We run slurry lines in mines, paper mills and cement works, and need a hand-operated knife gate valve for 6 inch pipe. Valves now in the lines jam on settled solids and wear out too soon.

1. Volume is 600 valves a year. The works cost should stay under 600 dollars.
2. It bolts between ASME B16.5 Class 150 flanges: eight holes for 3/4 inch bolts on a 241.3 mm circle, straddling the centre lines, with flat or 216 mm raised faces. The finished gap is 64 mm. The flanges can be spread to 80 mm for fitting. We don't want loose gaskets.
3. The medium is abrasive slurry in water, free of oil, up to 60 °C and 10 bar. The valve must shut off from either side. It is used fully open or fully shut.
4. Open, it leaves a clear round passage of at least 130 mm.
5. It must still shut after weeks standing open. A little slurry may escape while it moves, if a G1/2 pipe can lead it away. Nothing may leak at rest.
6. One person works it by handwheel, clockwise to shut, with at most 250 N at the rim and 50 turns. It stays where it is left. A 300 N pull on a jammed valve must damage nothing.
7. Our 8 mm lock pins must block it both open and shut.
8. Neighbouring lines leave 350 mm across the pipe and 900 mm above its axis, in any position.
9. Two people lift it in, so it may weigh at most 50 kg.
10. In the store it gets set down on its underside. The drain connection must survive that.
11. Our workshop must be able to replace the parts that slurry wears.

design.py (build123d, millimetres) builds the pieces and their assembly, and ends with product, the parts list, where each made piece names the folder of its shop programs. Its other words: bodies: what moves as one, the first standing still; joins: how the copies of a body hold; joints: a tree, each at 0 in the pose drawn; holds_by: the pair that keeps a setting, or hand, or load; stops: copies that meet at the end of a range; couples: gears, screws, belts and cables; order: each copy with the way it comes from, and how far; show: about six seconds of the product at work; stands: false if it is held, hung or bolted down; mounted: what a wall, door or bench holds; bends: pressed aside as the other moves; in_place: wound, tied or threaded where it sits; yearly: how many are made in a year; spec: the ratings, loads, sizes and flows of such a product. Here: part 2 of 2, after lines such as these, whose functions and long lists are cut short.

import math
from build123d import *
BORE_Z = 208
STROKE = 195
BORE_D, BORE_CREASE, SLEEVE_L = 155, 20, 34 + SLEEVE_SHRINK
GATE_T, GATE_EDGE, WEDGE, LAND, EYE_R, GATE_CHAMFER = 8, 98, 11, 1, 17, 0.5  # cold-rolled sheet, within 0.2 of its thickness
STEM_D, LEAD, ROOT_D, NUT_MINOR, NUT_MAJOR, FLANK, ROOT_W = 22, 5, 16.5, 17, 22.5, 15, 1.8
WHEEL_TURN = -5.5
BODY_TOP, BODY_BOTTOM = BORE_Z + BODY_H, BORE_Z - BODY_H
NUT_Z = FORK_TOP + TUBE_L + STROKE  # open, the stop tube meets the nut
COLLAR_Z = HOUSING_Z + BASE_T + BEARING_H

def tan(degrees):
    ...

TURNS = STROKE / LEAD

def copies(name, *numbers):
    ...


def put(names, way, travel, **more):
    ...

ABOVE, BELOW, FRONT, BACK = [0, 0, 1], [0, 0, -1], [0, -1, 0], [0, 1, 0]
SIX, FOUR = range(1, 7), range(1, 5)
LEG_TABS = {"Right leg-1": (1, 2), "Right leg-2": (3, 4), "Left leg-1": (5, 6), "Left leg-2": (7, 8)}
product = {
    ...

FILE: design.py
    "joins": [
        *[[leg, "Top plate-1", "weld"] for leg in LEG_TABS],  # MIG fillet welds
        *[[tab, leg, "weld"] for leg, tabs in LEG_TABS.items() for tab in copies("Lockout tab", *tabs)],
        *[[plate, sole, "weld"] for plate in copies("Foot plate", 1, 2) for sole in copies("Foot sole", 1, 2, 3)],
        ["Stop tube-1", "Stem-1", "rests"],  # captive on the stem, on the fork's shoulder
        *[[f"Sleeve-{n}", f"{ring}-{n}", "overmould"] for n in (1, 2) for ring in ("Stiffener ring", "Face ring")],
        *[[f"Sleeve-{n}", f"Body half-{n}", "press"] for n in (1, 2)],  # until the pipe flange clamps it
    ],
    "joints": [
        {"name": "wheel", "type": "hinge", "on": "frame", "moves": "wheel", "at": [0, 0, COLLAR_Z], "axis": ABOVE, "range": [0, 360 * TURNS],
         "holds_by": ["Stem-1", "Stem nut-1"]},  # the thread locks itself
        {"name": "lift", "type": "slide", "on": "frame", "moves": "gate", "at": [0, 0, BODY_TOP], "axis": ABOVE, "range": [0, STROKE]},
    ],
    "couples": [{"follows": "lift", "drive": "wheel", "ratio": LEAD / 360, "between": ["Stem-1", "Stem nut-1"], "left": True}],
    "bends": [["Sleeve-1", "Gate-1"], ["Sleeve-2", "Gate-1"]],  # the gate parts the sleeves' noses
    "stops": [
        {"joint": "lift", "at": 0, "between": ["Stem-1", "Seal retainer-1"]},
        {"joint": "lift", "at": STROKE, "between": ["Stop tube-1", "Stem nut-1"]},
    ],
    "order": [
        *[{"group": leg.lower(), "steps": [{"put": [leg]}, put(copies("Lockout tab", *tabs), BACK if leg[-1] == "1" else FRONT, 20)]} for leg, tabs in LEG_TABS.items()],
        {"group": "yoke", "steps": [{"put": ["Top plate-1"]}, *[put(["@" + leg.lower()], BELOW, 20) for leg in LEG_TABS]]},
        {"group": "stand", "steps": [
            {"put": ["Foot plate-1"]}, put(copies("Foot sole", 1, 2, 3), BACK, 20), put(["Foot plate-2"], BACK, 20),
            put(["Footing-1"], BELOW, 20), put(copies("Small lock washer", 13, 14), ABOVE, 20), put(copies("Footing screw", 1, 2), ABOVE, 30)]},
        # each sleeve is moulded round its rings, not slid over them
        *[{"group": f"sleeve {n}", "steps": [{"put": [f"Stiffener ring-{n}", f"Face ring-{n}"]}, put([f"Sleeve-{n}"], way, 40)]} for n, way in ((1, FRONT), (2, BACK))],
        {"group": "nut", "steps": [{"put": ["Stem nut-1"]}, put(["Nut O-ring-1"], BELOW, 20), put(["Nut O-ring-2"], ABOVE, 60)]},
        {"group": "gate", "steps": [
            {"put": ["Gate-1"]}, put(["Stem-1"], ABOVE, 40), put(["Clevis pin-1"], FRONT, 40),
            {"put": ["Split pin-1"], "in_place": "opened"},  # pushed through straight, then opened
            put(["Stop tube-1"], ABOVE, 400)]},
        {"group": "front half", "steps": [
            {"put": ["Body half-1"]}, put(copies("Gate guide", 1, 2), BACK, 15), put(copies("Guide screw", *FOUR), BACK, 20), put(["Body cord-1"], BACK, 10)]},
        {"put": ["Body half-2"]},
        put(copies("Gate guide", 3, 4), FRONT, 15),
        put(copies("Guide screw", *range(5, 9)), FRONT, 20),
        put(["Body cord-2"], FRONT, 10),
        put(copies("Dowel", 1, 2), FRONT, 20),
        put(["@front half"], FRONT, 40),
        put(["@stand"], BELOW, 90),
        put(copies("Body bolt", 1, 2), BACK, 70),
        put(copies("Body nut", 1, 2), FRONT, 30),
        *[{"put": [name], "path": [[0, 0, -5], [0, -70, 0]]} for name in ("Drain gasket-1", "Drain plate-1")],  # through the stand's window
        put(copies("Drain washer", *SIX), BELOW, 10),
        put(copies("Small lock washer", *SIX), BELOW, 10),
        put(copies("Drain screw", *SIX), BELOW, 45),
        put(["Flush plug-1"], BELOW, 45),
        put(["Secondary seal-1"], ABOVE, 30),
        put(["Secondary seal-2"], ABOVE, 20),
        put(["Seal retainer-1"], ABOVE, 20),
        put(copies("Small lock washer", *range(7, 13)), ABOVE, 10),
        put(copies("Retainer screw", *SIX), ABOVE, 35),
        put(["@gate"], ABOVE, 300),
        put(["@yoke"], ABOVE, 500),
        put(copies("Body bolt", 3, 4), BACK, 70),
        put(copies("Body nut", 3, 4), FRONT, 40),
        put(["Bearing seat-1"], ABOVE, 125),
        put(["Bearing housing washer-1", "Bearing shaft washer-1"], ABOVE, 115),
        put(["@nut"], ABOVE, 125, lead=-LEAD, at=[0, 0, NUT_Z]),
        put(["Bearing housing washer-2", "Bearing shaft washer-2"], ABOVE, 95),
        put(["Nut housing-1"], ABOVE, 115),
        put(copies("Housing washer", *FOUR), BELOW, 10),
        put(copies("Housing lock washer", *FOUR), BELOW, 10),
        put(copies("Housing screw", *FOUR), BELOW, 45),
        put(["Key-1"], [1, tan(WHEEL_TURN), 0], 20),
        put(["Handwheel-1"], ABOVE, 70),
        put(["Wheel nut-1"], ABOVE, 50),
        put(["Wheel nut-2"], ABOVE, 40),
        put(["@sleeve 1"], FRONT, 45),  # the sleeves go in with the gate wound open
        put(["@sleeve 2"], BACK, 45),
        put(copies("Grease nipple", 1, 2), FRONT, 20),
        put(copies("Grease nipple", 3, 4, 5), BACK, 20),
    ],
    "show": [{"move": {"wheel": 360 * TURNS}, "seconds": 3.5, "steady": True}, {"move": {"wheel": 0}, "seconds": 3, "steady": True}],
    "stands": False,  # in use it is bolted between two pipe flanges, with the footing off; on the narrow stand alone it tips at 3 degrees
    "mounted": ["Body half-1", "Body half-2"],
    "spec": {
        "work": [{"drive": "wheel", "by": "arm", "out": "lift", "travel": STROKE, "newtons": 11000}],
        "loads": [{"on": "Gate-1", "newtons": 18000, "way": BACK, "at": [0, -GATE_T / 2, BORE_Z]}, {"joint": "wheel", "newton_metres": 40}],
        # the medium is an abrasive slurry in water
        "flows": [{"of": "water", "bar": 10, "in": [0, 2 - SLEEVE_L, BORE_Z], "out": [0, SLEEVE_L - 2, BORE_Z],
                   "open": {"wheel": 360 * TURNS, "lift": STROKE}, "shut": {"wheel": 0, "lift": 0}, "bore": 149}],
        "mates": [["Body half-1", "PCD 241.3"], ["Body half-2", "PCD 241.3"], ["Drain plate-1", "G1/2"]],
    },
}
